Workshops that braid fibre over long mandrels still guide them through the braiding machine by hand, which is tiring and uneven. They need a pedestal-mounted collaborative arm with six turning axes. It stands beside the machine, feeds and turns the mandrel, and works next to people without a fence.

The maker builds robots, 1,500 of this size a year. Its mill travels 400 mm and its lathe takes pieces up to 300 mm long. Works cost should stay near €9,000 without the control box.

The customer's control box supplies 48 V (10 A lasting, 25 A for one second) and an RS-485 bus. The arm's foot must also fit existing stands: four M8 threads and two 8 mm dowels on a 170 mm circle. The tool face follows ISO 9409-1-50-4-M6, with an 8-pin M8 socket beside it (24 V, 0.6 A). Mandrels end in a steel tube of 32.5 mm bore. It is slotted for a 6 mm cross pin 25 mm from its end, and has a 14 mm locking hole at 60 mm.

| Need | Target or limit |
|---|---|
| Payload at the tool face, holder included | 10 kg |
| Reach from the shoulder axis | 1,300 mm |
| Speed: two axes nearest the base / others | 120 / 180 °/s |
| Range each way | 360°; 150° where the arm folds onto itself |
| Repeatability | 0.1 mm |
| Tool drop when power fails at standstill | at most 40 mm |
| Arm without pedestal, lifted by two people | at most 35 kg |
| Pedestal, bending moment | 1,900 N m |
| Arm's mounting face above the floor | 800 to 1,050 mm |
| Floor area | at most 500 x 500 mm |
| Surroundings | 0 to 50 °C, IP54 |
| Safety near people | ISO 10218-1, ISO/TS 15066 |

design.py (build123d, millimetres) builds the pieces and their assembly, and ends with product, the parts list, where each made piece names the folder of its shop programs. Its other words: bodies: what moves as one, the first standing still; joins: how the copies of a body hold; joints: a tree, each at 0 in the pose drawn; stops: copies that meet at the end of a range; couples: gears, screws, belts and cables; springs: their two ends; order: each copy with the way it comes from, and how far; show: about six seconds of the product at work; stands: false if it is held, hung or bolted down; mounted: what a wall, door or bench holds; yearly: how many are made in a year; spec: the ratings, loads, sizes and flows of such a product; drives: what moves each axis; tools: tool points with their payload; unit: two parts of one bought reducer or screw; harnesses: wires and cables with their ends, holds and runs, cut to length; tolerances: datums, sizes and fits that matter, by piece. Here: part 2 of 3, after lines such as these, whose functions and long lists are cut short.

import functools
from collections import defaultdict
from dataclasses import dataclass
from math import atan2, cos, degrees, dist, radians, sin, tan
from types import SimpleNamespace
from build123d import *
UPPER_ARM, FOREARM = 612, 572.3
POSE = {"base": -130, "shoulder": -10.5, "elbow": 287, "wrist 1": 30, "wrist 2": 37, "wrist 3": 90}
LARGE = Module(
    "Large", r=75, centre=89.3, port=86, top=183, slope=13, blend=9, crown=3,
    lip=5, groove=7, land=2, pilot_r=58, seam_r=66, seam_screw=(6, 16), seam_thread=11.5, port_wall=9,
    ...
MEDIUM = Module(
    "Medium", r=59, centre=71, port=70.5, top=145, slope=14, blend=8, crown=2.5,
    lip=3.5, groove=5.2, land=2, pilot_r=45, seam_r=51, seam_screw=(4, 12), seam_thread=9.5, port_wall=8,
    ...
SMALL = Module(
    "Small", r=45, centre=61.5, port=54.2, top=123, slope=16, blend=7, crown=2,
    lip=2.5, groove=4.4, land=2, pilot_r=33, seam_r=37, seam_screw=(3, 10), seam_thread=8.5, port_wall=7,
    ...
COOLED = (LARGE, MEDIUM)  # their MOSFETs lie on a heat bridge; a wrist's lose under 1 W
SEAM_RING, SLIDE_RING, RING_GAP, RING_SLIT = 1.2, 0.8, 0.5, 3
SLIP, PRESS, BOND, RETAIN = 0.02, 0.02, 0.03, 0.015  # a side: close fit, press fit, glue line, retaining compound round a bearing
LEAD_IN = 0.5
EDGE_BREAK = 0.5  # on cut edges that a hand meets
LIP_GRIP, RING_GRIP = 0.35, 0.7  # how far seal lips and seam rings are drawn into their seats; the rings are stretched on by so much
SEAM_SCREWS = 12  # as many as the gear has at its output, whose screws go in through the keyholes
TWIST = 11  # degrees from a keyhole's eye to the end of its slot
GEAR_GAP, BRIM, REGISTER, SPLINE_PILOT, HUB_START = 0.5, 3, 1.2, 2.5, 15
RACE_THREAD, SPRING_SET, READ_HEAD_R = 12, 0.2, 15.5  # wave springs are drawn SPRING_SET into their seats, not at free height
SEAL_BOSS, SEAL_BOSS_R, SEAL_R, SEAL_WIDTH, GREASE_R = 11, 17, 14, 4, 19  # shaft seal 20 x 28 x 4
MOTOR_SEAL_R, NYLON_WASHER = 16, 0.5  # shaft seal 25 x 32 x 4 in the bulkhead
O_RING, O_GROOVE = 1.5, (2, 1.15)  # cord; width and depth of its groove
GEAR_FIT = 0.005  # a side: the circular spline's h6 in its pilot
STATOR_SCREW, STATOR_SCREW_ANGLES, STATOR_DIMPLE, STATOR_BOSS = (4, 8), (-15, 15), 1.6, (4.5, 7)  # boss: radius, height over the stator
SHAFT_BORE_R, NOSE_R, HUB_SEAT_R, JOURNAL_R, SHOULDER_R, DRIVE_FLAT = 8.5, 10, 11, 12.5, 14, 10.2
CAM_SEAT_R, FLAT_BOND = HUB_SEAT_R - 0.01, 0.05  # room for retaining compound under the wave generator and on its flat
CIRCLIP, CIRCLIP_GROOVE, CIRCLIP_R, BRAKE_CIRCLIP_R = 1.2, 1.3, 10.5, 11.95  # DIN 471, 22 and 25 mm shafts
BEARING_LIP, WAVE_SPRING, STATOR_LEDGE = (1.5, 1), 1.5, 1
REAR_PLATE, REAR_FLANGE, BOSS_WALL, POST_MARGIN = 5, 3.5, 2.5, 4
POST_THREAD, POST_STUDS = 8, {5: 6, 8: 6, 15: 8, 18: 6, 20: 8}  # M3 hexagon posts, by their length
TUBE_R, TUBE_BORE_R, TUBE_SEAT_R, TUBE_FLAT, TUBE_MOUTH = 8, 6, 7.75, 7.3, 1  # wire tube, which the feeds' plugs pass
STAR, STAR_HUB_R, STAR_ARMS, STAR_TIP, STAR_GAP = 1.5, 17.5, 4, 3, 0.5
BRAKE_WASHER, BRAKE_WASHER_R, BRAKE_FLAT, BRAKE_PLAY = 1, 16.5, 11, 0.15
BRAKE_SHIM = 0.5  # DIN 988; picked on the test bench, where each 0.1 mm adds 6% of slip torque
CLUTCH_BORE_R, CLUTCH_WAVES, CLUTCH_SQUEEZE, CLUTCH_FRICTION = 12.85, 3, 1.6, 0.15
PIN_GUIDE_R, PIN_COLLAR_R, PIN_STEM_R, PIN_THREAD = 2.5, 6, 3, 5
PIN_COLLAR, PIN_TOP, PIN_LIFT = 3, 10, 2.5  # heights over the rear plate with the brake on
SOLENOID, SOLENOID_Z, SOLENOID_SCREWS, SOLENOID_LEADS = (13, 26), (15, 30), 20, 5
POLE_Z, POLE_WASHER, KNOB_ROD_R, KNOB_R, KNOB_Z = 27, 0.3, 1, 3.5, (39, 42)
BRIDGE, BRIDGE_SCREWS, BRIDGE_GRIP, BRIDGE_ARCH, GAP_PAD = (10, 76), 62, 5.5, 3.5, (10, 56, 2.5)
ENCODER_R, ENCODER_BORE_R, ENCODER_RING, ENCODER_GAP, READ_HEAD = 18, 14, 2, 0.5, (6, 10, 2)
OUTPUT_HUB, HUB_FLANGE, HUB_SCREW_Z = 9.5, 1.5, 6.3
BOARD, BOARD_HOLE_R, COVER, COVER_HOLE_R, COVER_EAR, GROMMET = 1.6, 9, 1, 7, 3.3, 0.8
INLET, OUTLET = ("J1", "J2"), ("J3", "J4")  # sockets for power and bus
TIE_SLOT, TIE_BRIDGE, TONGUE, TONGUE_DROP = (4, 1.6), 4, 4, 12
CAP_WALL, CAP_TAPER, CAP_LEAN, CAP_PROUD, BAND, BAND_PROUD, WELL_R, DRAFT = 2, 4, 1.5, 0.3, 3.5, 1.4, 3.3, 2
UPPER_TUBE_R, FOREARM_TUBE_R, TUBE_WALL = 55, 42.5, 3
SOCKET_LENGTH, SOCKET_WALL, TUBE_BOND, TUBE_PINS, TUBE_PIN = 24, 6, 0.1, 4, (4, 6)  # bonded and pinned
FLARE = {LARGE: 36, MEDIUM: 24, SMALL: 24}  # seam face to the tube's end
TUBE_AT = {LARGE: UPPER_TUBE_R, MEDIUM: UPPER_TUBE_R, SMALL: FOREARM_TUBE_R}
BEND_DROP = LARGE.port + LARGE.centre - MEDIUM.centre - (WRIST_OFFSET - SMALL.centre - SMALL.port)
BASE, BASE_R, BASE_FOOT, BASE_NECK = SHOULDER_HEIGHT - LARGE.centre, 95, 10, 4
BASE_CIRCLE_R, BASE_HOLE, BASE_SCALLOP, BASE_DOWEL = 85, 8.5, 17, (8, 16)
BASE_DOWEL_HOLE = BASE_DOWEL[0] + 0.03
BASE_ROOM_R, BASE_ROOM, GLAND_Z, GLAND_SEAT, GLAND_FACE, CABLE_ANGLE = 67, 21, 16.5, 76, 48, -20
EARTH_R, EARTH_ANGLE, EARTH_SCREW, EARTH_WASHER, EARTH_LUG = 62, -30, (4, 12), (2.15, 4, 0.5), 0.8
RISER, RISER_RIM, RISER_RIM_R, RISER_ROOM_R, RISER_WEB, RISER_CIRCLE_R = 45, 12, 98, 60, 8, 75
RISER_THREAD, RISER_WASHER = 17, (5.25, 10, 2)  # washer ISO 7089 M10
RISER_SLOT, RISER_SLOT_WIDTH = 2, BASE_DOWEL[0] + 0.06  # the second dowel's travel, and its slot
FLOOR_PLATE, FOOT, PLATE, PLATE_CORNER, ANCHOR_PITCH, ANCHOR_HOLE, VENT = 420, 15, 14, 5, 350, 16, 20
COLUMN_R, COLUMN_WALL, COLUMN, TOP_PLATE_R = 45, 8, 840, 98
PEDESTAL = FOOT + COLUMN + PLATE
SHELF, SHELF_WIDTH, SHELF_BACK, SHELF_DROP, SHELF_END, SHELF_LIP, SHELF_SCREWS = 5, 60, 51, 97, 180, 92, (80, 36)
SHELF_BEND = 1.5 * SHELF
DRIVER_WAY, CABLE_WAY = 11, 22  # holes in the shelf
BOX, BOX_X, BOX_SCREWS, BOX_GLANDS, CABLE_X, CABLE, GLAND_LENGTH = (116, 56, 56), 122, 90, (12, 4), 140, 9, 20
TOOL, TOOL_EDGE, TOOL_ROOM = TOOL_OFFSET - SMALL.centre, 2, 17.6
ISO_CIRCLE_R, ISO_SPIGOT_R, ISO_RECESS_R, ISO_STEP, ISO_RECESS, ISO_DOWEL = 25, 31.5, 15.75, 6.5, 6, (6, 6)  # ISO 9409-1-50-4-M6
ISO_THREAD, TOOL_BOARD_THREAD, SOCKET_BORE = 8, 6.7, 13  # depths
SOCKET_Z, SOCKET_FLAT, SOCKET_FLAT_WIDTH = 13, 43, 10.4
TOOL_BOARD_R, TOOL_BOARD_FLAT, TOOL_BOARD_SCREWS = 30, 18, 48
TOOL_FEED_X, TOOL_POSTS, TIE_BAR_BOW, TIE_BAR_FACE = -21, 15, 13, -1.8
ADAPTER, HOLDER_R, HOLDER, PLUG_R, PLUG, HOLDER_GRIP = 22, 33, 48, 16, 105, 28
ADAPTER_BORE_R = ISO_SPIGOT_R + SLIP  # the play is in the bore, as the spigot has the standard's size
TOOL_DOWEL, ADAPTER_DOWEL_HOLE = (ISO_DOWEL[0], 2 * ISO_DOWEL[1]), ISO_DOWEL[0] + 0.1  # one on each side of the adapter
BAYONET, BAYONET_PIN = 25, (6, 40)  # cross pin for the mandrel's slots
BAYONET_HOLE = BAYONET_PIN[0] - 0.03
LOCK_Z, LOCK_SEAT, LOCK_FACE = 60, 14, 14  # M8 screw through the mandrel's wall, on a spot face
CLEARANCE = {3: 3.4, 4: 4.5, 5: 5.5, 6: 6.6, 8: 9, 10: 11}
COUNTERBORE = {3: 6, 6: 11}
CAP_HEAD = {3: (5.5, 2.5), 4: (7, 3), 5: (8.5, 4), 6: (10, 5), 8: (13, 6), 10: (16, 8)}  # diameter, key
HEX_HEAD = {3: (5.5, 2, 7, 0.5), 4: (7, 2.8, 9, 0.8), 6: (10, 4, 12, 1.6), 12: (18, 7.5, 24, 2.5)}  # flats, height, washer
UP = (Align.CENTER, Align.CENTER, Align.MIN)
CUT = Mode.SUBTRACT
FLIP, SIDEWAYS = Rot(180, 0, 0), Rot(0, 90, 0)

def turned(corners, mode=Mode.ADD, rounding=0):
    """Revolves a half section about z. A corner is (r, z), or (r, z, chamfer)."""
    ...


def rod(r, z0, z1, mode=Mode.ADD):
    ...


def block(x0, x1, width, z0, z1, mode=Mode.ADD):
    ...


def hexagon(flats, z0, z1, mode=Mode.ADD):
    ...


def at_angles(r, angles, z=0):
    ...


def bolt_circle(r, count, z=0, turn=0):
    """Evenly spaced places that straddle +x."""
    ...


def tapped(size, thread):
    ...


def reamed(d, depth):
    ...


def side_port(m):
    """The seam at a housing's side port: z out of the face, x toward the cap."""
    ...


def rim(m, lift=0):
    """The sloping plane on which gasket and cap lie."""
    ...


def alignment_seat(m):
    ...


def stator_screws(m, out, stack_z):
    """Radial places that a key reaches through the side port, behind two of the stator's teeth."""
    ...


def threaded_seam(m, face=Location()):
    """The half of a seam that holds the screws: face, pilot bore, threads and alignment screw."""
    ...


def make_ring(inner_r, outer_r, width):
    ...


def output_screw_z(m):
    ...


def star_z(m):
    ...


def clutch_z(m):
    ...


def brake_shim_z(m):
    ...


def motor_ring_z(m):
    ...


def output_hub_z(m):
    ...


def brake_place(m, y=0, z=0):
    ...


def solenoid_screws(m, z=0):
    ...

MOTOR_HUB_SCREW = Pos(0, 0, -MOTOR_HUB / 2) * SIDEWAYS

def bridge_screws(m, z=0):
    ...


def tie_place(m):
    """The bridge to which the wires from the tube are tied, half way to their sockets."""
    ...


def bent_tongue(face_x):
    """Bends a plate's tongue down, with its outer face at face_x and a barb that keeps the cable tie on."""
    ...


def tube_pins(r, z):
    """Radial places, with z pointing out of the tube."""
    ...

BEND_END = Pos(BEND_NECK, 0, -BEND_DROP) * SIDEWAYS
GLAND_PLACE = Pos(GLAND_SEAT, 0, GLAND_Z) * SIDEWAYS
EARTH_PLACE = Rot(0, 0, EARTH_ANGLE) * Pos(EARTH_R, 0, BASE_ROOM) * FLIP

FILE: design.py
def make_riser():
    with BuildPart() as riser:
        turned([(0, RISER - RISER_WEB), (RISER_ROOM_R, RISER - RISER_WEB, 1), (RISER_ROOM_R, 0, LEAD_IN), (RISER_RIM_R, 0, LEAD_IN),
                (RISER_RIM_R, RISER_RIM, 1), (BASE_R, RISER_RIM), (BASE_R, RISER, LEAD_IN), (0, RISER)])
        with Locations(bolt_circle(BASE_CIRCLE_R, 4, RISER)):
            tapped(8, RISER_THREAD)
        with Locations(at_angles(BASE_CIRCLE_R, (90, 270), RISER)):
            reamed(BASE_DOWEL[0], BASE_DOWEL[1] / 2)
        with Locations([place * FLIP for place in riser_screws()]):
            tapped(10, RISER_THREAD + 5)
        hole, slot = riser_dowels()
        with Locations(hole * FLIP):
            reamed(BASE_DOWEL_HOLE, BASE_DOWEL[1] / 2 + 0.5)
        with BuildSketch(slot):  # radial, as the top plate shrinks a little in welding
            SlotCenterToCenter(RISER_SLOT, RISER_SLOT_WIDTH)
        extrude(amount=BASE_DOWEL[1] / 2 + 0.5, mode=CUT)
    return riser.part


def riser_dowels(z=0):
    """They locate the riser on the pedestal and take the base's torque"""
    return at_angles(RISER_CIRCLE_R, (90, 270), z)


def riser_screws(z=0):
    return at_angles(RISER_CIRCLE_R, (60, 120, 240, 300), z)


def shelf_screws(z=0):
    return [Pos(SHELF_SCREWS[0], side * SHELF_SCREWS[1] / 2, z) for side in (-1, 1)]


def box_screws(z=0):
    return [Pos(BOX_X + side * BOX_SCREWS / 2, 0, z) for side in (-1, 1)]


def floor_plate_outline():
    with BuildSketch() as outline:
        RectangleRounded(FLOOR_PLATE, FLOOR_PLATE, PLATE_CORNER)
        Circle(VENT / 2, mode=CUT)  # vents the column for welding
        with GridLocations(ANCHOR_PITCH, ANCHOR_PITCH, 2, 2):
            Circle(ANCHOR_HOLE / 2, mode=CUT)
    return outline.sketch


def make_floor_plate():
    with BuildPart() as plate:
        extrude(floor_plate_outline(), FOOT)
        chamfer([edge for face in plate.faces().filter_by(Axis.Z) for edge in face.outer_wire().edges()], EDGE_BREAK)
    return plate.part


def make_column():
    return make_ring(COLUMN_R - COLUMN_WALL, COLUMN_R, COLUMN)


def make_top_plate():
    """Faced and drilled loose. It is welded, and cools, bolted face down to the fixture's thick plate; its top stays bare."""
    with BuildPart() as plate:
        with BuildSketch():
            Circle(TOP_PLATE_R)
            Circle(VENT / 2, mode=CUT)
            with Locations(riser_screws()):
                Circle(CLEARANCE[10] / 2, mode=CUT)
            with Locations(shelf_screws()):
                Circle(3, mode=CUT)
        extrude(amount=PLATE)
        chamfer(plate.edges().filter_by(GeomType.CIRCLE).group_by(SortBy.RADIUS)[-1], EDGE_BREAK)
        with Locations(riser_dowels(PLATE)):
            reamed(BASE_DOWEL[0], BASE_DOWEL[1] / 2)
    return plate.part


def make_shelf():
    """A channel that hangs under the top plate; z = 0 is its top."""
    with BuildPart() as shelf:
        with BuildSketch(Plane.XZ) as section:
            Polygon((SHELF_LIP, 0), (SHELF_BACK, 0), (SHELF_BACK, -SHELF_DROP), (SHELF_END, -SHELF_DROP), (SHELF_END, SHELF - SHELF_DROP),
                    (SHELF_BACK + SHELF, SHELF - SHELF_DROP), (SHELF_BACK + SHELF, -SHELF), (SHELF_LIP, -SHELF), align=None)
            fillet(section.vertices().group_by(Axis.X)[1], SHELF_BEND)
            fillet(section.vertices().group_by(Axis.X)[0], SHELF_BEND + SHELF)
        extrude(amount=SHELF_WIDTH / 2, both=True)
        fillet(shelf.edges().filter_by(Axis.Z).group_by(Axis.X)[-1], PLATE_CORNER)
        with Locations(shelf_screws()):
            rod(CLEARANCE[6] / 2, -SHELF, 0, CUT)
        with Locations(box_screws(-SHELF_DROP)):
            rod(CLEARANCE[4] / 2, 0, SHELF, CUT)
        with Locations(shelf_screws(-SHELF_DROP)):  # ways for the driver
            rod(DRIVER_WAY / 2, 0, SHELF, CUT)
        with Locations((CABLE_X, 0, -SHELF_DROP)):
            rod(CABLE_WAY / 2, 0, SHELF, CUT)
        with Locations(Pos(CABLE_X, 0, -SHELF_DROP) * Rot(0, 0, 90)):  # the cable goes in from the side
            block(0, SHELF_WIDTH, CABLE + 2, 0, SHELF, CUT)
    return shelf.part


# ================================================================ tool end
SOCKET_PLACE = Pos(SOCKET_FLAT, 0, SOCKET_Z) * SIDEWAYS


def tool_board_screws(z=0):
    return at_angles(TOOL_BOARD_SCREWS / 2, (90, 270), z)


def make_tool_flange():
    """z runs from the seam to the tool face, which is ISO 9409-1-50-4-M6."""
    with BuildPart() as flange:
        turned([(0, TOOL_ROOM), (SMALL.pilot_r, TOOL_ROOM), (SMALL.pilot_r, 0), (SMALL.r, 0, LEAD_IN), (SMALL.r, TOOL - ISO_STEP, TOOL_EDGE),
                (ISO_SPIGOT_R, TOOL - ISO_STEP), (ISO_SPIGOT_R, TOOL, LEAD_IN), (ISO_RECESS_R, TOOL, LEAD_IN),
                (ISO_RECESS_R, TOOL - ISO_RECESS), (0, TOOL - ISO_RECESS)])
        threaded_seam(SMALL, FLIP)
        with Locations(bolt_circle(ISO_CIRCLE_R, 4, TOOL)):
            tapped(6, ISO_THREAD)
        with Locations((ISO_CIRCLE_R, 0, TOOL)):
            reamed(*ISO_DOWEL)
        with Locations([place * FLIP for place in tool_board_screws(TOOL_ROOM)]):
            tapped(3, TOOL_BOARD_THREAD)
        block(SOCKET_FLAT, SMALL.r + 1, SMALL.r, SOCKET_Z - SOCKET_FLAT_WIDTH / 2, SOCKET_Z + SOCKET_FLAT_WIDTH / 2, CUT)
        with Locations(SOCKET_PLACE):  # M8 x 0.5 for the tool socket
            rod(4, -SOCKET_BORE, 0, CUT)
    return flange.part


def make_tool_board():
    with BuildPart() as board:
        with BuildSketch():
            Circle(TOOL_BOARD_R)
            with Locations((TOOL_BOARD_FLAT + 10, 0)):
                Rectangle(20, 2 * TOOL_BOARD_R, mode=CUT)
            with Locations(tool_board_screws()):
                Circle(1.6, mode=CUT)
        extrude(amount=BOARD)
    return board.part


def tie_bar_outline(tongue_end):
    """The tie bar in the flat, bowed round the wires, with its tongue out to x = tongue_end"""
    with BuildSketch() as outline:
        with BuildLine(mode=Mode.PRIVATE) as bow:
            ThreePointArc((0, -TOOL_BOARD_SCREWS / 2), (-TIE_BAR_BOW, 0), (0, TOOL_BOARD_SCREWS / 2))
        SlotArc(bow.wire(), 2 * POST_MARGIN)
        with Locations((-TIE_BAR_BOW, 0)):
            Rectangle(TIE_BAR_BOW + tongue_end, TONGUE, align=(Align.MIN, Align.CENTER))
        with Locations(tool_board_screws()):
            Circle(CLEARANCE[3] / 2, mode=CUT)
    return outline.sketch


def make_tie_bar():
    """Holds the wires from wrist 3 on its axis, so that their twist doesn't reach the tool board's plug"""
    with BuildPart() as bar:
        extrude(tie_bar_outline(TIE_BAR_FACE - 2 * COVER), COVER, dir=(0, 0, 1))
        bent_tongue(TIE_BAR_FACE)
    return bar.part


def make_adapter():
    """Sits on the tool flange's 63 mm spigot and repeats its recess; z = 0 is the tool face."""
    skirt, top = 0.5 - ISO_STEP, ADAPTER - ISO_STEP
    with BuildPart() as adapter:
        turned([(ISO_RECESS_R, 0), (ADAPTER_BORE_R, 0), (ADAPTER_BORE_R, skirt, LEAD_IN), (SMALL.r, skirt, LEAD_IN), (SMALL.r, top, 1),
                (ISO_RECESS_R, top, LEAD_IN)])
        with Locations(bolt_circle(ISO_CIRCLE_R, 4)):
            rod(CLEARANCE[6] / 2, 0, top, CUT)
        with Locations((ISO_CIRCLE_R, 0)):
            rod(ADAPTER_DOWEL_HOLE / 2, 0, top, CUT)
    return adapter.part


BAYONET_PLACE = Pos(0, 0, HOLDER + BAYONET) * SIDEWAYS
LOCK_PLACE = Pos(LOCK_SEAT, 0, HOLDER + LOCK_Z) * SIDEWAYS


def make_mandrel_holder():
    """The mandrel's steel tube slides over the plug and hooks on the cross pin. The lock screw's head then fills a hole in its wall."""
    end = HOLDER + PLUG
    with BuildPart() as holder:
        turned([(0, -4), (ISO_RECESS_R - SLIP, -4, LEAD_IN), (ISO_RECESS_R - SLIP, 0), (HOLDER_R, 0, LEAD_IN), (HOLDER_R, HOLDER, 1.5),
                (PLUG_R, HOLDER, 1), (PLUG_R, end - 15), (PLUG_R - 5, end, EDGE_BREAK), (0, end)])
        with Locations(bolt_circle(ISO_CIRCLE_R, 4)):
            rod(CLEARANCE[6] / 2, 0, HOLDER, CUT)
            rod(COUNTERBORE[6] / 2, HOLDER_GRIP, HOLDER, CUT)
        with Locations(Pos(ISO_CIRCLE_R, 0) * FLIP):
            reamed(*ISO_DOWEL)
        with Locations(LOCK_PLACE):
            rod(4, -2 * PLUG_R, 0, CUT)
            rod(LOCK_FACE / 2, 0, PLUG_R, CUT)
        with Locations(BAYONET_PLACE):
            rod(BAYONET_HOLE / 2, -PLUG_R, PLUG_R, CUT)
    return holder.part


# ================================================================ bought parts
def make_cap_screw(size, length):
    head, key = CAP_HEAD[size]
    with BuildPart() as screw:
        turned([(0, -length), (size / 2, -length, 0.1 * size), (size / 2, 0), (head / 2, 0), (head / 2, size, 0.1 * size), (0, size)])
        hexagon(key, size / 2, size, CUT)
    return screw.part


def make_washer_screw(size, length):
    """A hexagon screw with a captive washer."""
    flats, height, washer, thick = HEX_HEAD[size]
    with BuildPart() as screw:
        turned([(0, -length), (size / 2, -length, 0.1 * size), (size / 2, 0), (washer / 2, 0), (washer / 2, thick), (0, thick)])
        hexagon(flats, thick, thick + height)
    return screw.part


def seam_screw(m):
    """Size, and length under the washer."""
    size, length = m.seam_screw
    return size, length - HEX_HEAD[size][3]


def make_pan_screw(length):
    with BuildPart() as screw:
        turned([(0, -length), (1.5, -length, 0.3), (1.5, 0), (2.8, 0), (2.8, 2.4, 1.2), (0, 2.4)])
    return screw.part


def make_set_screw(size, length):
    with BuildPart() as screw:
        turned([(0, -length), (size / 2, -length, 0.12 * size), (size / 2, 0), (0, 0)])
        hexagon(size / 2, -size / 2, 0, CUT)
    return screw.part


def make_cone_screw(size, length):
    with BuildPart() as screw:
        turned([(0, -length), (size / 2, -length, 0.45 * size), (size / 2, 0), (0, 0)])
        hexagon(size / 2, -size / 2, 0, CUT)
    return screw.part


def make_dowel(d, length):
    with BuildPart() as dowel:
        turned([(0, 0), (d / 2, 0, 0.1 * d), (d / 2, length, 0.1 * d), (0, length)])
    return dowel.part


def post_thread(length):
    return min(length - 1, POST_THREAD)


def make_post(length):
    with BuildPart() as post:
        hexagon(5.5, 0, length)
        rod(1.5, -POST_STUDS[length], 0)
        rod(1.5, length - post_thread(length), length, CUT)
    return post.part


def race_z(m):
    return (m.gear_z + BRIM + race_top(m)) / 2 - 1


def race_top(m):
    return m.gear_top - m.spline_width


def make_flexspline(m):
    """The hat: a thick brim, a thin diaphragm, a thin tube and its band of teeth"""
    web, teeth, end, inner_r = m.gear_z + REGISTER + 0.6, race_top(m) + 0.5, m.gear_top - GEAR_GAP, m.pitch_r - 0.9
    with BuildPart() as hat:
        turned([(inner_r, web), (m.brim_r, web), (m.brim_r, m.gear_z), (m.gear_r, m.gear_z), (m.gear_r, m.gear_z + BRIM),
                (m.brim_r, m.gear_z + BRIM), (m.brim_r, web + 0.5), (inner_r + 0.5, web + 0.5), (inner_r + 0.5, teeth),
                (m.pitch_r, teeth), (m.pitch_r, end), (inner_r, end)])
        with Locations(bolt_circle(m.seam_r, SEAM_SCREWS, m.gear_z, TWIST)):
            rod(CLEARANCE[m.gear_screws[0]] / 2, 0, BRIM, CUT)
    return hat.part


def make_outer_race(m):
    r, z, top = m.race_r + 0.05, race_z(m), race_top(m) - GEAR_GAP
    with BuildPart() as race:
        turned([(r, m.gear_z + BRIM), (m.gear_r, m.gear_z + BRIM), (m.gear_r, top, LEAD_IN), (r + 3, top), (r + 3, top - 3), (r, top - 3),
                (r, z + m.roller), (r + m.roller, z), (r, z - m.roller)])
        with Locations(bolt_circle(m.seam_r, SEAM_SCREWS, m.gear_z + BRIM, TWIST)):
            rod(m.gear_screws[0] / 2, 0, RACE_THREAD, CUT)
    return race.part


def make_inner_race(m):
    """With its crossed rollers drawn as one ring"""
    r, z, bottom, top = m.race_r, race_z(m), m.gear_z + BRIM + GEAR_GAP, race_top(m)
    with BuildPart() as race:
        turned([(m.pitch_r + 0.5, bottom), (r, bottom), (r, z - m.roller), (r + m.roller, z), (r, z + m.roller), (r, top), (m.pitch_r + 0.5, top)])
        with Locations(bolt_circle(m.spline_circle_r, m.spline_count, top)):
            rod(m.gear_screws[0] / 2, -RACE_THREAD, 0, CUT)
    return race.part


def make_lip_seal(inner_r, outer_r, width):
    with BuildPart() as seal:
        turned([(inner_r + 0.5, 0), (outer_r, 0), (outer_r, width), (outer_r - 1, width), (outer_r - 1, 1), (inner_r + 1.3, 1),
                (inner_r + 1, width - 0.7), (inner_r - LIP_GRIP, width - 0.7), (inner_r - LIP_GRIP, width - 1.7)])
    return seal.part


def make_o_ring(bore):
    with BuildPart() as ring:
        Torus((bore + O_RING) / 2, O_RING / 2)
    return ring.part


def make_race_seal(m):
    return make_lip_seal(m.race_r, m.race_r + 3.05, 3)


def make_circular_spline(m):
    with BuildPart() as spline:
        turned([(m.pitch_r + 0.05, race_top(m)), (m.spline_r - GEAR_FIT, race_top(m)), (m.spline_r - GEAR_FIT, m.gear_top, LEAD_IN), (m.pitch_r + 0.05, m.gear_top)])
        with Locations(bolt_circle(m.spline_circle_r, m.spline_count)):
            rod(CLEARANCE[m.gear_screws[0]] / 2, race_top(m), m.gear_top, CUT)
    return spline.part


def make_wave_generator(m):
    """Hub, cam and thin ball bearing, drawn round"""
    low, top, r, hub_r = race_top(m) + 0.5, m.gear_top - GEAR_GAP, m.pitch_r - 0.95, HUB_SEAT_R + 3
    with BuildPart() as cam:
        turned([(HUB_SEAT_R, m.hub_z), (hub_r, m.hub_z), (hub_r, low + 1), (0.75 * r, low + 1), (0.75 * r, low), (r, low), (r, top),
                (0.75 * r, top), (0.75 * r, top - 1), (hub_r, top - 1), (hub_r, top), (HUB_SEAT_R, top)])
        block(DRIVE_FLAT + FLAT_BOND, HUB_SEAT_R + 1, HUB_SEAT_R, m.hub_z, top - 1.5)
    return cam.part


def make_stator(m):
    """Laminations with twelve slots and two dimples for its screws, and potted end turns"""
    inner_r, outer_r = m.gap_r + 2, m.stator_r - 2
    with BuildPart() as stator:
        turned([(m.gap_r, 0), (inner_r, 0), (inner_r, -m.end_turns, 1), (outer_r, -m.end_turns, 1), (outer_r, 0), (m.stator_r, 0),
                (m.stator_r, m.stack), (outer_r, m.stack), (outer_r, m.stack + m.end_turns, 0.3), (inner_r, m.stack + m.end_turns, 1),
                (inner_r, m.stack), (m.gap_r, m.stack)])
        with PolarLocations(m.gap_r, 12):
            block(-1, 1.5, 2, 0, m.stack, CUT)
        with Locations(stator_screws(m, STATOR_SCREW[1] - STATOR_DIMPLE, 0)):
            add(make_cone_screw(*STATOR_SCREW), mode=CUT)
    return stator.part


def make_rotor(m):
    """A steel yoke with ten magnets"""
    with BuildPart() as rotor:
        add(make_ring(m.rotor_seat_r, m.gap_r - 0.5, m.stack))
        with PolarLocations(m.gap_r, 10):
            block(-3, 0, 1.5, 0, m.stack, CUT)
    return rotor.part


def ball_track(m, play, mode):
    with Locations((0, 0, m.bearing[2] / 2)):
        Torus((JOURNAL_R + m.bearing[1]) / 2, m.ball / 2 + play, mode=mode)


def make_inner_ring(m):
    with BuildPart() as ring:
        add(make_ring(JOURNAL_R, m.bearing[3], m.bearing[2]))
        ball_track(m, SLIP, CUT)
    return ring.part


def make_outer_ring(m):
    """With its two seals (2RS, C3), and its balls drawn as one ring"""
    with BuildPart() as ring:
        add(make_ring(m.bearing[3] + 0.25, m.bearing[1], m.bearing[2]))
        ball_track(m, 0, Mode.ADD)
    return ring.part


def make_preload_spring(m):
    """Drawn as the ring that its waves fill"""
    return make_ring(m.bearing[1] - 2.5, m.bearing[1] - 0.2, WAVE_SPRING + SPRING_SET)


def make_clutch_spring(m):
    """One turn of 17-7 PH strip, drawn as fitted; free, the nested stack is CLUTCH_SQUEEZE higher than its seat"""
    turns, strip, fitted = m.clutch
    height = fitted + SPRING_SET - turns * strip
    with BuildPart() as wave:
        for step, rise in enumerate((0, 0, 0.3, 0.7, 1, 1, 0.7, 0.3, 0)):
            with BuildSketch(Rot(0, 0, step * 45 / CLUTCH_WAVES) * Plane.XZ.location):
                with Locations((CLUTCH_BORE_R, rise * height)):
                    Rectangle(STAR_HUB_R - CLUTCH_BORE_R, strip, align=Align.MIN)
        loft(ruled=True)
    with BuildPart() as spring:
        with Locations(bolt_circle(0, CLUTCH_WAVES)):
            add(wave.part)
    return spring.part


def make_gap_pad():
    with BuildPart() as pad:
        Box(*GAP_PAD, align=UP)
    return pad.part


def make_shim(outer_r):
    return make_ring(JOURNAL_R + 0.05, outer_r, BRAKE_SHIM)


def make_circlip(groove_r, width):
    """Without its lugs"""
    with BuildPart() as clip:
        add(make_ring(groove_r, groove_r + width, CIRCLIP))
        block(0, 2 * groove_r, 3, 0, CIRCLIP, CUT)
    return clip.part


def make_solenoid():
    """A pull solenoid on two pillars; z = 0 is the rear plate"""
    (deep, wide), (low, high) = SOLENOID, SOLENOID_Z
    with BuildPart() as solenoid:
        block(-deep / 2, deep / 2, wide, low, high)
        chamfer(solenoid.edges().filter_by(Axis.Z), 2.5)
        with GridLocations(0, SOLENOID_SCREWS, 1, 2):
            rod(2.75, 0, low)
            rod(1.6, 0, high, CUT)
        rod(PIN_STEM_R + 0.15, low, POLE_Z, CUT)
        rod(KNOB_ROD_R + 0.25, POLE_Z, high, CUT)
    return solenoid.part


def make_plunger():
    """Soft iron, with a brass washer that keeps it off the pole. The knob on its brass rod lifts the pin by hand"""
    stop, (low, high) = POLE_Z - PIN_LIFT, KNOB_Z
    with BuildPart() as plunger:
        rod(1.5, PIN_TOP - PIN_THREAD + 1, PIN_TOP)
        rod(PIN_STEM_R, PIN_TOP, stop - POLE_WASHER)
        rod(PIN_STEM_R - 0.5, stop - POLE_WASHER, stop)
        turned([(0, stop), (KNOB_ROD_R, stop), (KNOB_ROD_R, low), (KNOB_R, low, 0.3), (KNOB_R, high, 1), (0, high)])
    return plunger.part


def make_read_head():
    with BuildPart() as head:
        Box(*READ_HEAD, align=UP)
    return head.part


def make_grommet():
    with BuildPart() as grommet:
        add(make_ring(COVER_HOLE_R - 1.2, COVER_HOLE_R + 1.2, COVER + 2 * GROMMET))
        fillet(grommet.edges(), GROMMET - 0.1)
        with Locations((0, 0, GROMMET)):
            add(make_ring(COVER_HOLE_R, COVER_HOLE_R + 2, COVER), mode=CUT)
    return grommet.part


def make_gland():
    with BuildPart() as gland:
        turned([(0, -8), (8, -8), (8, 0), (7.6, 0), (7.6, 5.5), (9, 5.5), (9, GLAND_LENGTH, 3), (0, GLAND_LENGTH)])
        hexagon(19, 0, 3.5)
        hexagon(19, 5.5, 13)
        rod(CABLE / 2, -8, GLAND_LENGTH, CUT)
    return gland.part


def make_coupling_box():
    """Joins the arm's cable to the one from the control box; z = 0 is its underside."""
    with BuildPart() as box:
        Box(*BOX, align=UP)
        fillet(box.edges().filter_by(Axis.Z), 6)
        chamfer(box.faces().sort_by(Axis.Z)[-1].edges(), 2)
        with Locations((CABLE_X - BOX_X, 0)):
            rod(9, -BOX_GLANDS[0], BOX[2] + BOX_GLANDS[1])
        with GridLocations(BOX_SCREWS, 0, 2, 1):
            rod(2, 0, 10, CUT)
    return box.part


def make_tool_socket():
    with BuildPart() as socket:
        turned([(0, -10), (4, -10), (4, 0), (5, 0), (5, 1.5), (4, 1.5), (4, 9, 0.3), (3.2, 9), (3.2, 3), (0, 3)])
        with Locations([Location(), *bolt_circle(1.9, 7)]):
            rod(0.3, 3, 8)
    return socket.part


# ================================================================ where everything goes
AXES = {"base": LARGE, "shoulder": LARGE, "elbow": MEDIUM, "wrist 1": SMALL, "wrist 2": SMALL, "wrist 3": SMALL}
LINKS = {  # the link that carries each module's housing, and the one on its output
    "base": ("shoulder link", "pedestal"), "shoulder": ("upper arm", "shoulder link"), "elbow": ("upper arm", "forearm"),
    "wrist 1": ("forearm", "wrist 1 link"), "wrist 2": ("wrist 1 link", "wrist 2 link"), "wrist 3": ("wrist 2 link", "tool link")}
TURN = {axis: Rot(0, 0, angle) for axis, angle in POSE.items()}
HEAD = Pos(0, 0, PEDESTAL) * Rot(0, 0, CABLE_ANGLE)
MOUNT = HEAD * Pos(0, 0, RISER)
HOUSING, OUTPUT = {}, {}
OUTPUT["base"] = MOUNT * Pos(0, 0, BASE)
HOUSING["base"] = OUTPUT["base"] * TURN["base"]
OUTPUT["shoulder"] = HOUSING["base"] * side_port(LARGE)
HOUSING["shoulder"] = OUTPUT["shoulder"] * TURN["shoulder"]
HOUSING["elbow"] = HOUSING["shoulder"] * Pos(UPPER_ARM, 0, LARGE.centre - MEDIUM.centre) * Rot(0, 0, 180)
OUTPUT["elbow"] = HOUSING["elbow"] * TURN["elbow"]
HOUSING["wrist 1"] = OUTPUT["elbow"] * Pos(FOREARM, 0, SMALL.centre - BEND_DROP) * Rot(0, 180, 0)
for inner_axis, outer_axis in (("wrist 1", "wrist 2"), ("wrist 2", "wrist 3")):
    OUTPUT[inner_axis] = HOUSING[inner_axis] * TURN[inner_axis]
    HOUSING[outer_axis] = OUTPUT[inner_axis] * side_port(SMALL).inverse()
OUTPUT["wrist 3"] = HOUSING["wrist 3"] * TURN["wrist 3"]
FLANGE = OUTPUT["wrist 3"] * FLIP
TOOL_FACE = FLANGE * Pos(0, 0, TOOL)

places, bodies, joins = defaultdict(list), defaultdict(list, pedestal=[]), []


def point(frame, x=0, y=0, z=0):
    return [round(v, 4) for v in (frame * Pos(x, y, z)).position]


def way(frame, x=0, y=0, z=0):
    return [round(v, 7) for v in (frame * Pos(x, y, z)).position - frame.position]


def fit(piece, body, frame, where=0):
    """Notes copies of a piece on a body, at a height or at places in a frame, and gives their names."""
    names = []
    for place in where if isinstance(where, list) else [Pos(0, 0, where)]:
        places[piece].append(frame * place)
        names.append(f"{piece}-{len(places[piece])}")
    bodies[body] += names
    return names


def join(some, other, how):
    joins.extend([one, other[0], how] for one in some)


def put(names, frame, travel, **more):
    """A step of the order: the copies come along the frame's z, from above, or from below if travel is negative."""
    return {"put": names, "from": way(frame, z=1 if travel > 0 else -1), "travel": abs(travel), **more}


def cap_screw(size, length):
    return f"Cap screw M{size}x{length}"


def fit_heat_bridge(m, body, frame):
    deck = frame * Rot(0, 0, m.motor_angle) * Pos(0, 0, m.deck)
    bridge, pad = fit(f"{m.name} heat bridge", body, deck), fit("Thermal pad", body, deck, [Pos(m.switch_r, 0, m.posts[0] - GAP_PAD[2])])
    join(pad, bridge, "glue")  # by its own tacky face
    return [put(bridge, deck, 60), put(fit(cap_screw(3, 10), body, deck, bridge_screws(m, BRIDGE_GRIP)), deck, 60), put(pad, deck, 60)]

def fit_module(axis):
    """Places the parts of one joint, and gives their names and their order. Screws and posts inside it go in with thread lock."""
    m, frame, out = AXES[axis], HOUSING[axis], OUTPUT[axis]
    (case, output), spinning, pin_body = LINKS[axis], f"{axis} rotor", f"{axis} brake pin"
    size, output_length, spline_length = m.gear_screws
    j = SimpleNamespace(m=m, frame=frame, out=out)

    j.housing = fit(f"{m.name} housing", case, frame)
    spline = fit(f"{m.name} circular spline", case, frame)
    inner_race = fit(f"{m.name} output bearing inner ring", case, frame)
    outer_race = fit(f"{m.name} output bearing outer ring", output, out)
    race_seal = fit(f"{m.name} output bearing seal", output, out, race_top(m) - GEAR_GAP - 3)
    j.flexspline = fit(f"{m.name} flexspline", output, out)
    j.cam = fit(f"{m.name} wave generator", spinning, frame)
    spline_ring = fit(f"{m.name} spline O-ring", case, frame, m.gear_top + O_GROOVE[1] / 2)
    motor_seal = fit("Motor shaft seal", case, frame, [Pos(0, 0, m.gear_top + SEAL_WIDTH) * FLIP])
    spline_screws = fit(cap_screw(size, spline_length), case, frame, bolt_circle(m.spline_circle_r, m.spline_count, m.floor))

    j.stator = fit(f"{m.name} motor stator", case, frame, m.stack_z)
    # The stator is bonded on its ledge with retaining compound, cured at 60 C; heat and a puller part it, which bares the gear's screws.
    # Its two screws only key it: they go in to 0.1 N m, so that the sleeve stays round for the rear plate's spigot.
    join(j.stator, j.housing, "glue")
    stator_lock = [put(fit("Stator set screw", case, frame * place), frame * place, 15)
                   for place in stator_screws(m, STATOR_SCREW[1] - STATOR_DIMPLE, m.stack_z)]
    j.rotor = fit(f"{m.name} motor rotor", spinning, frame, m.stack_z)
    shaft = fit(f"{m.name} motor shaft", spinning, frame)
    preload = fit(f"Wave spring for {m.bearing[0]}", case, frame, m.gear_top + SEAL_WIDTH)
    front, rear = (fit(f"Bearing {m.bearing[0]} inner ring", spinning, frame, z) + fit(f"Bearing {m.bearing[0]} outer ring", case, frame, z)
                   for z in (m.front_bearing_z, m.rear_bearing_z))
    circlip = fit("Circlip", spinning, frame, m.hub_z - CIRCLIP)
    j.plate = fit(f"{m.name} rear plate", case, frame, m.deck)

    flange = fit(f"{m.name} output flange", output, out)
    key_way = frame * Rot(0, 0, m.key_angle)  # the tube goes in at any angle, as the encoder's zero is taught
    tube = fit(f"{m.name} wire tube", output, key_way)
    seal = fit("Shaft seal", output, out, m.seal_top - SEAL_WIDTH)
    brim_ring = fit(f"{m.name} brim O-ring", output, out, m.gear_z - O_GROOVE[1] / 2)
    plug_washer = fit("Grease plug washer", output, out, [Pos(-GREASE_R, 0, m.dish_floor - NYLON_WASHER)])
    plug = fit("Grease plug", output, out, [Pos(-GREASE_R, 0, m.dish_floor - NYLON_WASHER) * FLIP])
    output_screws = fit(cap_screw(size, output_length), output, out,
                        [place * FLIP for place in bolt_circle(m.seam_r, SEAM_SCREWS, output_screw_z(m), TWIST)])

    spacer = fit("Bearing shim", spinning, frame, m.deck - BEARING_LIP[1])
    washers = [fit("Brake washer", spinning, frame, z) for z in (star_z(m) - BRAKE_WASHER, star_z(m) + STAR)]
    j.star = fit(f"{m.name} brake star", f"{axis} brake star", frame, at_angles(0, [m.brake_angle + 180 / STAR_ARMS], star_z(m)))
    j.washer, (turns, strip, _) = washers[1], m.clutch
    clutch = [fit(f"{m.name} brake clutch spring", spinning, frame, clutch_z(m) + k * strip) for k in range(turns)]
    shim = fit("Brake shim", spinning, frame, brake_shim_z(m))
    brake_circlip = fit("Brake circlip", spinning, frame, brake_shim_z(m) + BRAKE_SHIM)
    j.pin, j.plunger = (fit(name, pin_body, frame, [brake_place(m, z=m.deck + PIN_LIFT)]) for name in ("Brake pin", "Brake solenoid plunger"))
    j.spring = fit("Brake pin spring", case, frame, [brake_place(m, z=m.deck + PIN_LIFT + PIN_COLLAR)])
    j.solenoid = fit("Brake solenoid", case, frame, [brake_place(m, z=m.deck)])
    brake_screws = fit(cap_screw(3, 35), case, frame, solenoid_screws(m, m.deck + SOLENOID_Z[1]))

    motor_hub = fit("Motor encoder hub", spinning, frame, motor_ring_z(m))
    motor_hub_screw = fit("Motor hub set screw", spinning, frame, [Pos(BRAKE_FLAT + 5, 0, motor_ring_z(m)) * MOTOR_HUB_SCREW])
    motor_ring = fit("Motor encoder ring", spinning, frame, motor_ring_z(m))
    j.board = fit(f"{m.name} drive board", case, frame, m.board_z)
    motor_head = fit("Motor encoder read head", case, frame, at_angles(READ_HEAD_R, [0], m.board_z - READ_HEAD[2]))
    output_head = fit("Output encoder read head", case, frame, at_angles(READ_HEAD_R, [0], m.board_z + BOARD))
    output_hub = fit("Output encoder hub", output, key_way, output_hub_z(m))
    output_ring = fit("Output encoder ring", output, key_way, output_hub_z(m))
    hub_screw = fit("Hub set screw", output, key_way, [Pos(TUBE_FLAT + 6, 0, output_hub_z(m) + HUB_SCREW_Z) * SIDEWAYS])

    j.cover = fit(f"{m.name} cover plate", case, frame, m.cover_z)
    grommet = fit("Grommet", case, frame, m.cover_z - GROMMET)
    posts = [fit(f"Hexagon post M3x{length}", case, frame, [place * Rot(0, 0, 30) for place in at_angles(m.post_r, m.post_angles, z)])
             for length, z in zip(m.posts, (m.deck, m.board_z + BOARD, m.cover_z + COVER))]
    gasket = fit(f"{m.name} cap gasket", case, frame, [rim(m)])
    cap = fit(f"{m.name} cap", case, frame)
    cap_screws = fit("Pan screw M3x5", case, frame, at_angles(m.post_r, m.post_angles, m.boss_z + CAP_WALL))

    for some, other in ((j.rotor, shaft), (motor_ring, motor_hub), (output_ring, output_hub)):
        join(some, other, "glue")
    join(j.cam, shaft, "glue")  # medium-strength retaining compound takes the play out of the flat; a puller parts it
    join(rear[1:], j.plate, "glue")  # so that it takes the wave generator's thrust both ways; the front bearing floats on its spring
    join([front[0], rear[0]], shaft, "press")
    join(tube + seal, flange, "press")  # the seals' rubber cases are drawn without their oversize
    join(motor_seal, j.housing, "press")
    join(motor_head + output_head, j.board, "solder")

    def group(name, *steps):
        return {"group": f"{axis} {name}", "steps": list(steps)}

    j.steps = group(
        "module",
        {"put": j.housing}, put(motor_seal, frame, -70), put(spline_ring, frame, -70),
        put(spline + inner_race + outer_race + race_seal + j.flexspline + j.cam, frame, -70),
        # A mandrel in the front bearing's seat centres the gear by its wave generator while these screws are tightened.
        put(spline_screws, frame, 140), put(j.stator, frame, 110), *stator_lock, put(preload, frame, 110),
        group("rotor set", {"put": shaft}, put(j.rotor, frame, -100), put(front, frame, -60), put(rear, frame, 40)),
        put([f"@{axis} rotor set"], frame, 150), put(circlip, frame, -40),
        put(j.plate, frame, 70), put(posts[0], frame, 70),
        *(put(ring, frame, 60) for ring in (spacer, washers[0], j.star, washers[1], *clutch, shim, brake_circlip)),
        group("motor encoder set", {"put": motor_hub}, put(motor_ring, frame, 10), put(motor_hub_screw, frame * SIDEWAYS, 15)),
        put([f"@{axis} motor encoder set"], frame, 60), *(fit_heat_bridge(m, case, frame) if m in COOLED else []),
        group("output set", {"put": flange}, put(tube, frame, 30), put(seal, frame, 150), put(brim_ring, frame, 150),
              put(plug_washer, frame, -30), put(plug, frame, -30)),
        put([f"@{axis} output set"], frame, -160), put(output_screws, frame, -50),
        group("solenoid set", {"put": j.solenoid + j.plunger}, put(j.spring, frame, -20), put(j.pin, frame, -20)),
        put([f"@{axis} solenoid set"], frame, 60), put(brake_screws, frame, 60),
        group("board set", {"put": j.board}, put(motor_head, frame, -10), put(output_head, frame, 10)),
        put([f"@{axis} board set"], frame, 50),
        group("encoder set", {"put": output_hub}, put(output_ring, frame, -10)),
        # The ring comes down on a plastic feeler gauge of ENCODER_GAP on the read head, which is drawn out once the set screw is tight.
        put([f"@{axis} encoder set"], frame, 50), put(hub_screw, key_way * SIDEWAYS, 15),
        put(posts[1], frame, 50), put(j.cover, frame, 40), put(grommet, frame, 20), put(posts[2], frame, 30))
    j.closing = [put(gasket, frame, 60), put(cap, frame, 60), put(cap_screws, frame, 20)]
    return j


def fit_seam(m, frame, body, ring_body):
    """Screws, alignment screw and rings of one seam; the frame's z points from the threads to the keyholes."""
    seam = SimpleNamespace(frame=frame)
    seam.screws = put(fit(f"{m.name} seam screw", body, frame, bolt_circle(m.seam_r, SEAM_SCREWS, m.lip)), frame, 25)
    seam.lock = [put(fit("Alignment screw", body, frame, [alignment_seat(m)]), frame * SIDEWAYS, 30),
                 {"put": fit(f"{m.name} slide ring", ring_body, frame, m.lip + RING_GAP), "in_place": "opened"},
                 # The rubber ring is closed: it waits on the barrel and is stretched into place
                 {"put": fit(f"{m.name} seam ring", ring_body, frame, m.lip), "in_place": "opened"}]
    return seam


def couple(group, seam, side):
    """A group comes onto a seam and is twisted home; side is 1 if it brings the keyholes, -1 if the screws.

    The screws stand 1 mm loose until then. Once the alignment screw is in, and before the rings go on, an open spanner
    in the groove tightens them crosswise in two passes: M6 to 8 N m, M4 to 3 and M3 to 1.3.
    """
    turn = {"at": point(seam.frame), "axis": way(seam.frame, z=1), "angle": -side * TWIST}
    return [group, put(["@" + group["group"]], seam.frame, 30 * side, turn=turn), *seam.lock]


def fit_tube_pins(body, frame, r, z, tube):
    """Pins a tube's end. The link is bonded in a fixture that sets its length and clocks its ends; the blind holes are then reamed through both pieces."""
    steps = []
    for place in tube_pins(r, z):
        pin = fit("Tube pin", body, frame * place, -TUBE_PIN[1])
        join(pin, tube, "press")
        steps.append(put(pin, frame * place, 15))
    return steps


def fit_pedestal():
    under, floor, earth = HEAD * Pos(0, 0, -PLATE), Location(), MOUNT * EARTH_PLACE
    plate, column, top = fit("Floor plate", "pedestal", floor), fit("Column", "pedestal", floor, FOOT), fit("Top plate", "pedestal", under)
    anchors = fit("Floor anchor", "pedestal", Pos(0, 0, FOOT), list(GridLocations(ANCHOR_PITCH, ANCHOR_PITCH, 2, 2)))
    riser = fit("Riser", "pedestal", HEAD)
    dowels = fit("Base dowel", "pedestal", MOUNT, at_angles(BASE_CIRCLE_R, (90, 270), -BASE_DOWEL[1] / 2))
    join(plate + top, column, "weld")  # MAG fillets of 6 mm, all round
    lower_dowels = fit("Base dowel", "pedestal", HEAD, riser_dowels(-BASE_DOWEL[1] / 2))
    join(dowels, riser, "press")  # m6 in H7, tapped in and shut in by the piece above
    join(lower_dowels, top, "press")
    return [
        {"put": plate}, put(column, floor, 30), put(top, floor, 30), put(anchors, floor, 100), put(lower_dowels, floor, 20), put(riser, floor, 30),
        *({"put": fit(name, "pedestal", under * place * FLIP), "path": [way(floor, z=-40), way(under * place, x=250)]}
          for name, z in (("Riser washer", 0), (cap_screw(10, 35), -RISER_WASHER[2])) for place in riser_screws(z)),
        put(fit("Shelf", "pedestal", under), floor, -20),
        put(fit(cap_screw(6, 12), "pedestal", under, [place * FLIP for place in shelf_screws(-SHELF)]), floor, -80),
        {"put": fit("Cable coupling box", "pedestal", BOX_PLACE), "path": [way(HEAD, z=14), way(HEAD, x=130)]},
        put(fit(cap_screw(4, 12), "pedestal", under, [place * FLIP for place in box_screws(-SHELF_DROP)]), floor, -20),
        put(dowels, floor, 20),
        {"group": "base flange", "steps": [
            {"put": fit("Base flange", "pedestal", MOUNT)}, put(fit("Cable gland", "pedestal", MOUNT * GLAND_PLACE), MOUNT * GLAND_PLACE, 40),
            put(fit("Earth washer", "pedestal", earth), earth, 30), put(fit("Earth screw", "pedestal", earth, EARTH_WASHER[2] + EARTH_LUG), earth, 40)]},
        put(["@base flange"], floor, 20), put(fit(cap_screw(8, 25), "pedestal", MOUNT, bolt_circle(BASE_CIRCLE_R, 4, BASE_FOOT)), floor, 60)]


def fit_arm():
    """Places the links and seams from the base outward, and gives the order in which they are coupled."""
    port = {axis: HOUSING[axis] * side_port(m) for axis, m in AXES.items()}
    turning = {axis: fit_seam(m, OUTPUT[axis], *reversed(LINKS[axis])) for axis, m in AXES.items()}
    fixed = {axis: fit_seam(AXES[axis], port[axis], LINKS[axis][0], LINKS[axis][0]) for axis in ("shoulder", "elbow", "wrist 1")}

    def tube_end(axis, tube):
        m, body = AXES[axis], LINKS[axis][0]
        flange = fit(f"{m.name} tube flange", body, port[axis])
        join(flange, tube, "glue")
        return [put(flange, port[axis], -40), *fit_tube_pins(body, port[axis], TUBE_AT[m], FLARE[m] + SOCKET_LENGTH / 2, flange)]

    upper = fit("Upper arm tube", "upper arm", port["shoulder"], FLARE[LARGE])
    upper_arm = {"group": "upper arm", "steps": [{"put": upper}, *tube_end("shoulder", upper), *tube_end("elbow", upper)]}

    neck = OUTPUT["elbow"] * BEND_END
    fore, bend = fit("Forearm tube", "forearm", neck), fit("Elbow bend", "forearm", OUTPUT["elbow"])
    join(bend, fore, "glue")
    forearm = {"group": "forearm", "steps": [
        {"put": fore}, put(bend, neck, -40), *fit_tube_pins("forearm", neck, FOREARM_TUBE_R, SOCKET_LENGTH / 2, bend),
        *tube_end("wrist 1", fore), turning["elbow"].screws]}

    flange = fit("Tool flange", "tool link", FLANGE)
    tool = {"group": "tool flange", "steps": [
        {"put": flange},
        put(fit("Board washer", "tool link", TOOL_BOARD, tool_board_screws(-NYLON_WASHER)), TOOL_BOARD, 30),
        put(fit("Tool board", "tool link", TOOL_BOARD), TOOL_BOARD, 30),
        put(fit(f"Hexagon post M3x{TOOL_POSTS}", "tool link", TOOL_BOARD, tool_board_screws(BOARD)), TOOL_BOARD, 30),
        put(fit("Tool socket", "tool link", FLANGE * SOCKET_PLACE), FLANGE * SOCKET_PLACE, 20),
        put(fit("Tie bar", "tool link", TIE_BAR), TIE_BAR, 30),
        put(fit("Pan screw M3x5", "tool link", TIE_BAR, tool_board_screws(COVER)), TIE_BAR, 30), turning["wrist 3"].screws]}

    for axis, seam in (("base", turning["shoulder"]), ("shoulder", fixed["shoulder"]), ("elbow", fixed["elbow"]), ("wrist 1", fixed["wrist 1"]),
                       ("wrist 2", turning["wrist 1"]), ("wrist 3", turning["wrist 2"])):
        JOINT[axis].steps["steps"].append(seam.screws)
    order = [
        turning["base"].screws,
        *couple(JOINT["base"].steps, turning["base"], 1), *couple(JOINT["shoulder"].steps, turning["shoulder"], 1),
        *couple(upper_arm, fixed["shoulder"], 1), *couple(JOINT["elbow"].steps, fixed["elbow"], -1),
        *couple(forearm, turning["elbow"], -1), *couple(JOINT["wrist 1"].steps, fixed["wrist 1"], -1),
        *couple(JOINT["wrist 2"].steps, turning["wrist 1"], -1), *couple(JOINT["wrist 3"].steps, turning["wrist 2"], -1),
        *couple(tool, turning["wrist 3"], -1)]

    seat = TOOL_FACE * Pos(0, 0, ADAPTER - ISO_STEP)
    dowel, holder_dowel = (fit("Tool dowel", "tool link", face, [Pos(ISO_CIRCLE_R, 0, -ISO_DOWEL[1])]) for face in (TOOL_FACE, seat))
    holder, cross_pin = fit("Mandrel holder", "tool link", seat), fit("Cross pin", "tool link", seat * BAYONET_PLACE, -BAYONET_PIN[1] / 2)
    join(dowel, flange, "press")  # m6 in H7, tapped in
    join(holder_dowel + cross_pin, holder, "press")
    return order + [step for j in JOINT.values() for step in j.closing] + [
        put(dowel, seat, 15), put(fit("Tool adapter", "tool link", TOOL_FACE), seat, 20),
        {"group": "holder", "steps": [{"put": holder}, put(holder_dowel, seat, -15), put(cross_pin, seat * BAYONET_PLACE, 60)]},
        put(["@holder"], seat, 15), put(fit(cap_screw(6, 50), "tool link", seat, bolt_circle(ISO_CIRCLE_R, 4, HOLDER_GRIP)), seat, 190),
        put(fit(cap_screw(8, 25), "tool link", seat * LOCK_PLACE), seat * LOCK_PLACE, 40)]


BOX_PLACE = HEAD * Pos(BOX_X, 0, SHELF - SHELF_DROP - PLATE)
TOOL_BOARD = OUTPUT["wrist 3"] * Pos(0, 0, NYLON_WASHER - TOOL_ROOM)
TIE_BAR = TOOL_BOARD * Pos(0, 0, BOARD + TOOL_POSTS) * Rot(0, 0, 180)
JOINT = {axis: fit_module(axis) for axis in AXES}
ORDER = fit_pedestal() + fit_arm()

# The control box is left out. It gives the RS-485 bus and 48 V; its electronic fuse passes 10 A lasting and 25 A for a second.
# The controller slows the joints to keep the arm's current within that, and the whole arm, tool and mandrel within 0.5 m/s near people.
# Its absorber takes the braking energy from 51 V, and hangs on the arm's side of the stop relays, so that it works when they are open.
# Both pairs run from board to board, through the wire tubes, to the tool board. The power pair bears those 10 A as far as wrist 3
# (AWG16, and AWG18 from wrist 1 on), whose board fuses the tool's AWG26 at 2 A; each brake and the tool board have a fuse of 1 A.
# Each drive board's two step-down converters make 12 V (0.15 of 1 A) for its gate drivers, and 3.3 V (0.15 of 1 A) for its two processors,
# its bus driver and the two read heads on it.
# J5 takes the motor's leads to three half bridges, and J6 the solenoid's to two low-side switches in series, one for each processor.
# The first pulses the coil (0.67 A to pull in, 0.13 A to hold); the second cuts a pull-in that lasts too long.
# The second processor also switches the gate drivers' 12 V. The stop button opens the relays and ends the bus's run telegrams;
# without those, or in reset, either processor alone takes the torque off and drops the pin, whatever the motors feed into the 48 V.
# The joint's angle comes from the motor encoder and its index; the output encoder tells the motor's turn, and checks it.
# Earth is joined to 0 V in the control box. The cable's earth core ends on the base's earth screw, and its screen in the gland.
# Bare seam faces and the preloaded output bearings bond the links to the base, and the riser's bare faces the pedestal.
# One post of each board stands on an earth pad, from which a capacitor and a bleed resistor lead to the board's 0 V.
FEEDS = {  # power pair: size and lasting amps; free length of the stretch that crosses the joint or the tube
    "base": ("AWG16", 10, 400), "shoulder": ("AWG16", 10, 400), "elbow": ("AWG16", 10, 600), "wrist 1": ("AWG16", 10, 770),
    "wrist 2": ("AWG18", 7.7, 400), "wrist 3": ("AWG18", 4.1, 400), "tool": ("AWG26", 0.4, 345)}
FUSED = {"tool": "+48V_IN>+48V_TOOL"}
TAILS = {  # free lengths from a tie to the power plug and to the bus plug
    (LARGE, "tube"): (38, 48), (LARGE, "port"): (34, 48), (MEDIUM, "tube"): (30, 32), (MEDIUM, "port"): (42, 48),
    (SMALL, "tube"): (22, 23), (SMALL, "port"): (30, 47)}
LEADS = {LARGE: ("AWG16", 15, 75), MEDIUM: ("AWG18", 11, 64), SMALL: ("AWG22", 3.5, 58)}  # motor: size, lasting amps, length
BRAKE_LEAD, SOCKET_LEAD, BASE_LOOP, BASE_JACKET, CONTROL_CABLE, PLUG_TOP = 46, 15, 141, 24, (561, 332), {LARGE: 22.5, MEDIUM: 22.5, SMALL: 18.5}
TOOL_TAIL, EARTH_LEAD = 17, 45
WRIST_COIL, TOOL_COIL = (23, 1.5, 2, -8), (19, 1.5, 2.5, 6)  # radius, turns, first and last height over the seam; the dish is 29 in radius
BUNDLE_R = {LARGE: 2.2, MEDIUM: 2.2, SMALL: 2}
ARM_CABLE = {"kind": "3x1.5 + 2x0.14 twisted pair, screened robot cable", "d": CABLE}
BUS_PAIR = {"kind": "2x0.14 PTFE twisted pair, torsion grade", "d": 1.8}
CORES = [["+48V", "1", "1", "red 1.5 mm2", 10], ["GND", "2", "2", "black 1.5 mm2", 10],
         ["BUS_A", "3", "3", "white 0.14 mm2", 0.05], ["BUS_B", "4", "4", "orange 0.14 mm2", 0.05], ["PE", "5", "5", "green-yellow 1.5 mm2", 0]]


def coil(seam, r, turns, z0, z1):
    """Slack in the dish behind a seam, from z0 to z1: loose turns that share the joint's twist, and keep it under 1050 degrees a metre."""
    steps = round(6 * turns)
    return [point(seam * Rot(0, 0, 60 * (k - steps)), r, 0, z0 + (z1 - z0) * k / steps) for k in range(steps + 1)]


def slack_loop(seam, z, r=15):
    """One and a half turns round the axis, from z up to the mouth of a large joint's wire tube."""
    top = z + 6  # the first turn's rise, so that the wires clear each other
    return coil(seam, r, 1, z, top) + [point(seam, 0, r, 0.9 * top), point(seam, -0.7 * r, 0.5 * r, 0.6 * top), point(seam, -0.3 * r, 0, 0)]


def board_side(axis, side):
    """The plugs on a drive board, their tie on the cover plate, and the way from there out of the module."""
    j = JOINT[axis]
    m, names = j.m, [f"{axis} {word}" for word in ("power", "bus", "tie")]
    if side == "tube":
        tie = j.frame * tie_place(m) * Pos(0, 0, m.cover_z + COVER + GROMMET + BUNDLE_R[m]) * SIDEWAYS
        lead = [point(j.frame, z=z) for z in (output_hub_z(m), m.gear_top, m.dish_floor)]
    else:
        x = m.wire_flat + 1 + BUNDLE_R[m]
        tie = j.frame * Pos(x, 0, m.cover_z - TONGUE_DROP / 2)
        lead = [point(j.frame, x, 0, m.board_z - 3)]
    # An XT30's minus is its pin 1. A wrist's bus outlet has the tool's fused supply on pins 1 and 2.
    power, bus = (1, 2) if m is SMALL else (2, 1), (3, 4) if (m, side) == (SMALL, "tube") else (1, 2)
    return SimpleNamespace(
        ends={name: {"board": j.board[0], "ref": ref, "keyed": "tied so that each reaches only its own socket"}
              for name, ref in zip(names, INLET if side == m.inlet else OUTLET)},
        holds={names[2]: {"tie": j.cover[0], "at": point(tie), "along": way(tie, z=1)}},
        runs=[[name, length, names[2]] for name, length in zip(names, TAILS[m, side])],
        lead=[names[2], *lead], pins=[f"{name}.{pin}" for name, pins in zip(names, (power, bus)) for pin in pins])


def single_side(name, end, *lead):
    return SimpleNamespace(ends={name: end}, holds={}, runs=[], lead=[name, *lead], pins=[f"{name}.{pin}" for pin in (1, 2, 3, 4)])


def tool_side():
    side, tie = single_side("tool", {"board": "Tool board-1", "ref": "J1"}), TIE_BAR * Pos(0, 0, -TONGUE_DROP / 2)
    side.holds["tool tie"] = {"tie": "Tie bar-1", "at": point(tie), "along": way(tie, z=1)}
    side.runs, side.lead = [["tool", TOOL_TAIL, "tool tie"]], ["tool tie"]
    return side


def tool_outlet():
    """Wrist 3 feeds the tool from its four-way socket alone."""
    side = board_side("wrist 3", "tube")
    del side.ends["wrist 3 power"], side.runs[0]
    side.lead[1:1] = [point(JOINT["wrist 3"].frame, x, 0, SMALL.cover_z + z) for x, z in ((5, 5), (0, 0))]
    side.pins = [f"wrist 3 bus.{pin}" for pin in (1, 2, 3, 4)]
    return side


def feed(to, after, closed_by, first, second, *between):
    """The power pair and the twisted bus pair from one board to the next, lying loose beside each other so that they twist both ways.

    It is made with its plugs, and laid in one link while the way is open; the next link is threaded over it.
    """
    size, amps, length = FEEDS[to]
    power = zip((FUSED.get(to, "+48V"), "GND"), first.pins, second.pins, ("red", "black"))
    (start, a0), (_, b0), (end, a1), (_, b1) = (pin.split(".") for pin in first.pins[2:] + second.pins[2:])
    ends, holds = ({name: item | {"after": closed_by} for name, item in items.items()} for items in (second.ends, second.holds))
    run = [first.lead[0], length, *first.lead[1:], *between, *second.lead[::-1]]
    return {"name": f"{to.capitalize()} feed", "after": after, "ends": first.ends | ends, "holds": first.holds | holds,
            "runs": [*first.runs, *second.runs, {"via": run, "cover": "ties"} if to == "elbow" else run],  # the elbow's crosses no joint
            "wires": [[*link, f"{size} PTFE flex {colour}", amps] for *link, colour in power],
            "cables": [{**BUS_PAIR, "from": start, "to": end, "cores": [["BUS_A", a0, a1, "white", 0.05], ["BUS_B", b0, b1, "orange", 0.05]]}]}


def tool_feed():
    """Four like wires twisted as a star quad, each pair on one diagonal. Its coil lies over the tie bar."""
    harness = feed("tool", "Tie bar-1", "@tool flange", tool_side(), tool_outlet(), *coil(OUTPUT["wrist 3"], *TOOL_COIL))
    (pair,) = harness.pop("cables")
    harness["wires"] += [[net, f"{pair['from']}.{start}", f"{pair['to']}.{end}", f"{FEEDS['tool'][0]} PTFE flex {colour}", amps]
                         for net, start, end, colour, amps in pair["cores"]]
    return harness | {"runs": [{"via": run, "cover": "twisted"} for run in harness["runs"]]}


def base_feed():
    """The arm's cable loops from the coupling box's terminals to the gland; its jacket ends inside the base, and its earth core on the screw there."""
    gland, box = MOUNT * GLAND_PLACE, BOX_PLACE * Pos(CABLE_X - BOX_X, 0, BOX[2] + BOX_GLANDS[1])
    strip = single_side("strip", {"by": "strip", "at": point(gland, z=-18), "along": way(gland, z=-1)})
    harness = feed("base", "Earth washer-1", "@base module", strip, board_side("base", "tube"), *slack_loop(OUTPUT["base"], -28))
    harness["ends"]["box"] = {"on": "Cable coupling box-1", "by": "lead", "at": point(box), "out": way(box, z=1), "after": "@base flange"}
    lug = MOUNT * EARTH_PLACE * Pos(0, 0, EARTH_WASHER[2])
    harness["ends"]["earth"] = {"on": "Earth screw-1", "by": "ring M4", "at": point(lug), "out": way(lug, x=-1), "row": way(lug, z=1)}
    harness["wires"].append(["PE", "strip.5", "earth.1", "1.5 mm2 flex green-yellow"])
    harness["holds"]["gland"] = {"by": "Cable gland-1", "at": point(gland, z=6), "along": way(gland, z=1)}
    harness["runs"] += [["box", BASE_LOOP, "gland", BASE_JACKET, "strip"], ["strip", EARTH_LEAD, "earth"]]
    harness["cables"].append({**ARM_CABLE, "from": "box", "to": "strip", "cores": CORES})
    return harness


def control_cable():
    """Hangs down to the column and lies on the floor plate, on its way to the control box."""
    box, tie = BOX_PLACE * Pos(CABLE_X - BOX_X, 0, -BOX_GLANDS[0]), Rot(0, 0, -30) * Pos(COLUMN_R + CABLE / 2, 0, 200)
    return {"name": "Control cable", "runs": [["box", CONTROL_CABLE[0], "tie", CONTROL_CABLE[1], [70, -28, 90], [125, -40, 28], "control box"]],
            "ends": {"box": {"on": "Cable coupling box-1", "by": "lead", "at": point(box), "out": way(box, z=-1)},
                     "control box": {"by": "open", "at": [FLOOR_PLATE / 2 + 20, -150, FOOT + CABLE / 2], "out": [-0.7, 0.7, 0]}},
            # A cable tie round the column
            "holds": {"tie": {"by": "tape", "on": "Column-1", "at": point(tie), "along": [0, 0, 1]}},
            "cables": [{**ARM_CABLE, "from": "box", "to": "control box", "cores": CORES}]}


def unit_leads(name, j, unit, mouth, ref, run, wires):
    """The leads with which a motor or solenoid comes, and their plug."""
    return {"name": name.capitalize(), "after": unit[0], "runs": [{"via": ["unit", *run, "plug"], "dressed": True}],
            "ends": {"unit": {"on": unit[0], "by": "lead", "at": point(mouth), "out": way(mouth, z=1), "row": way(mouth, y=1), "pitch": 2.2},
                     "plug": {"board": j.board[0], "ref": ref, "after": j.cover[0]}},
            "wires": [[net, f"unit.{pin}", f"plug.{pin}", *kind] for pin, (net, *kind) in enumerate(wires, 1)]}


def arch(frame, x0, x1, z):
    """Points along a half circle that rises at x0 and comes down at x1."""
    return [point(frame, (x0 + x1) / 2 + (x0 - x1) / 2 * cos(a), 0, z + abs(x0 - x1) / 2 * sin(a)) for a in map(radians, (0, 45, 90, 135))]
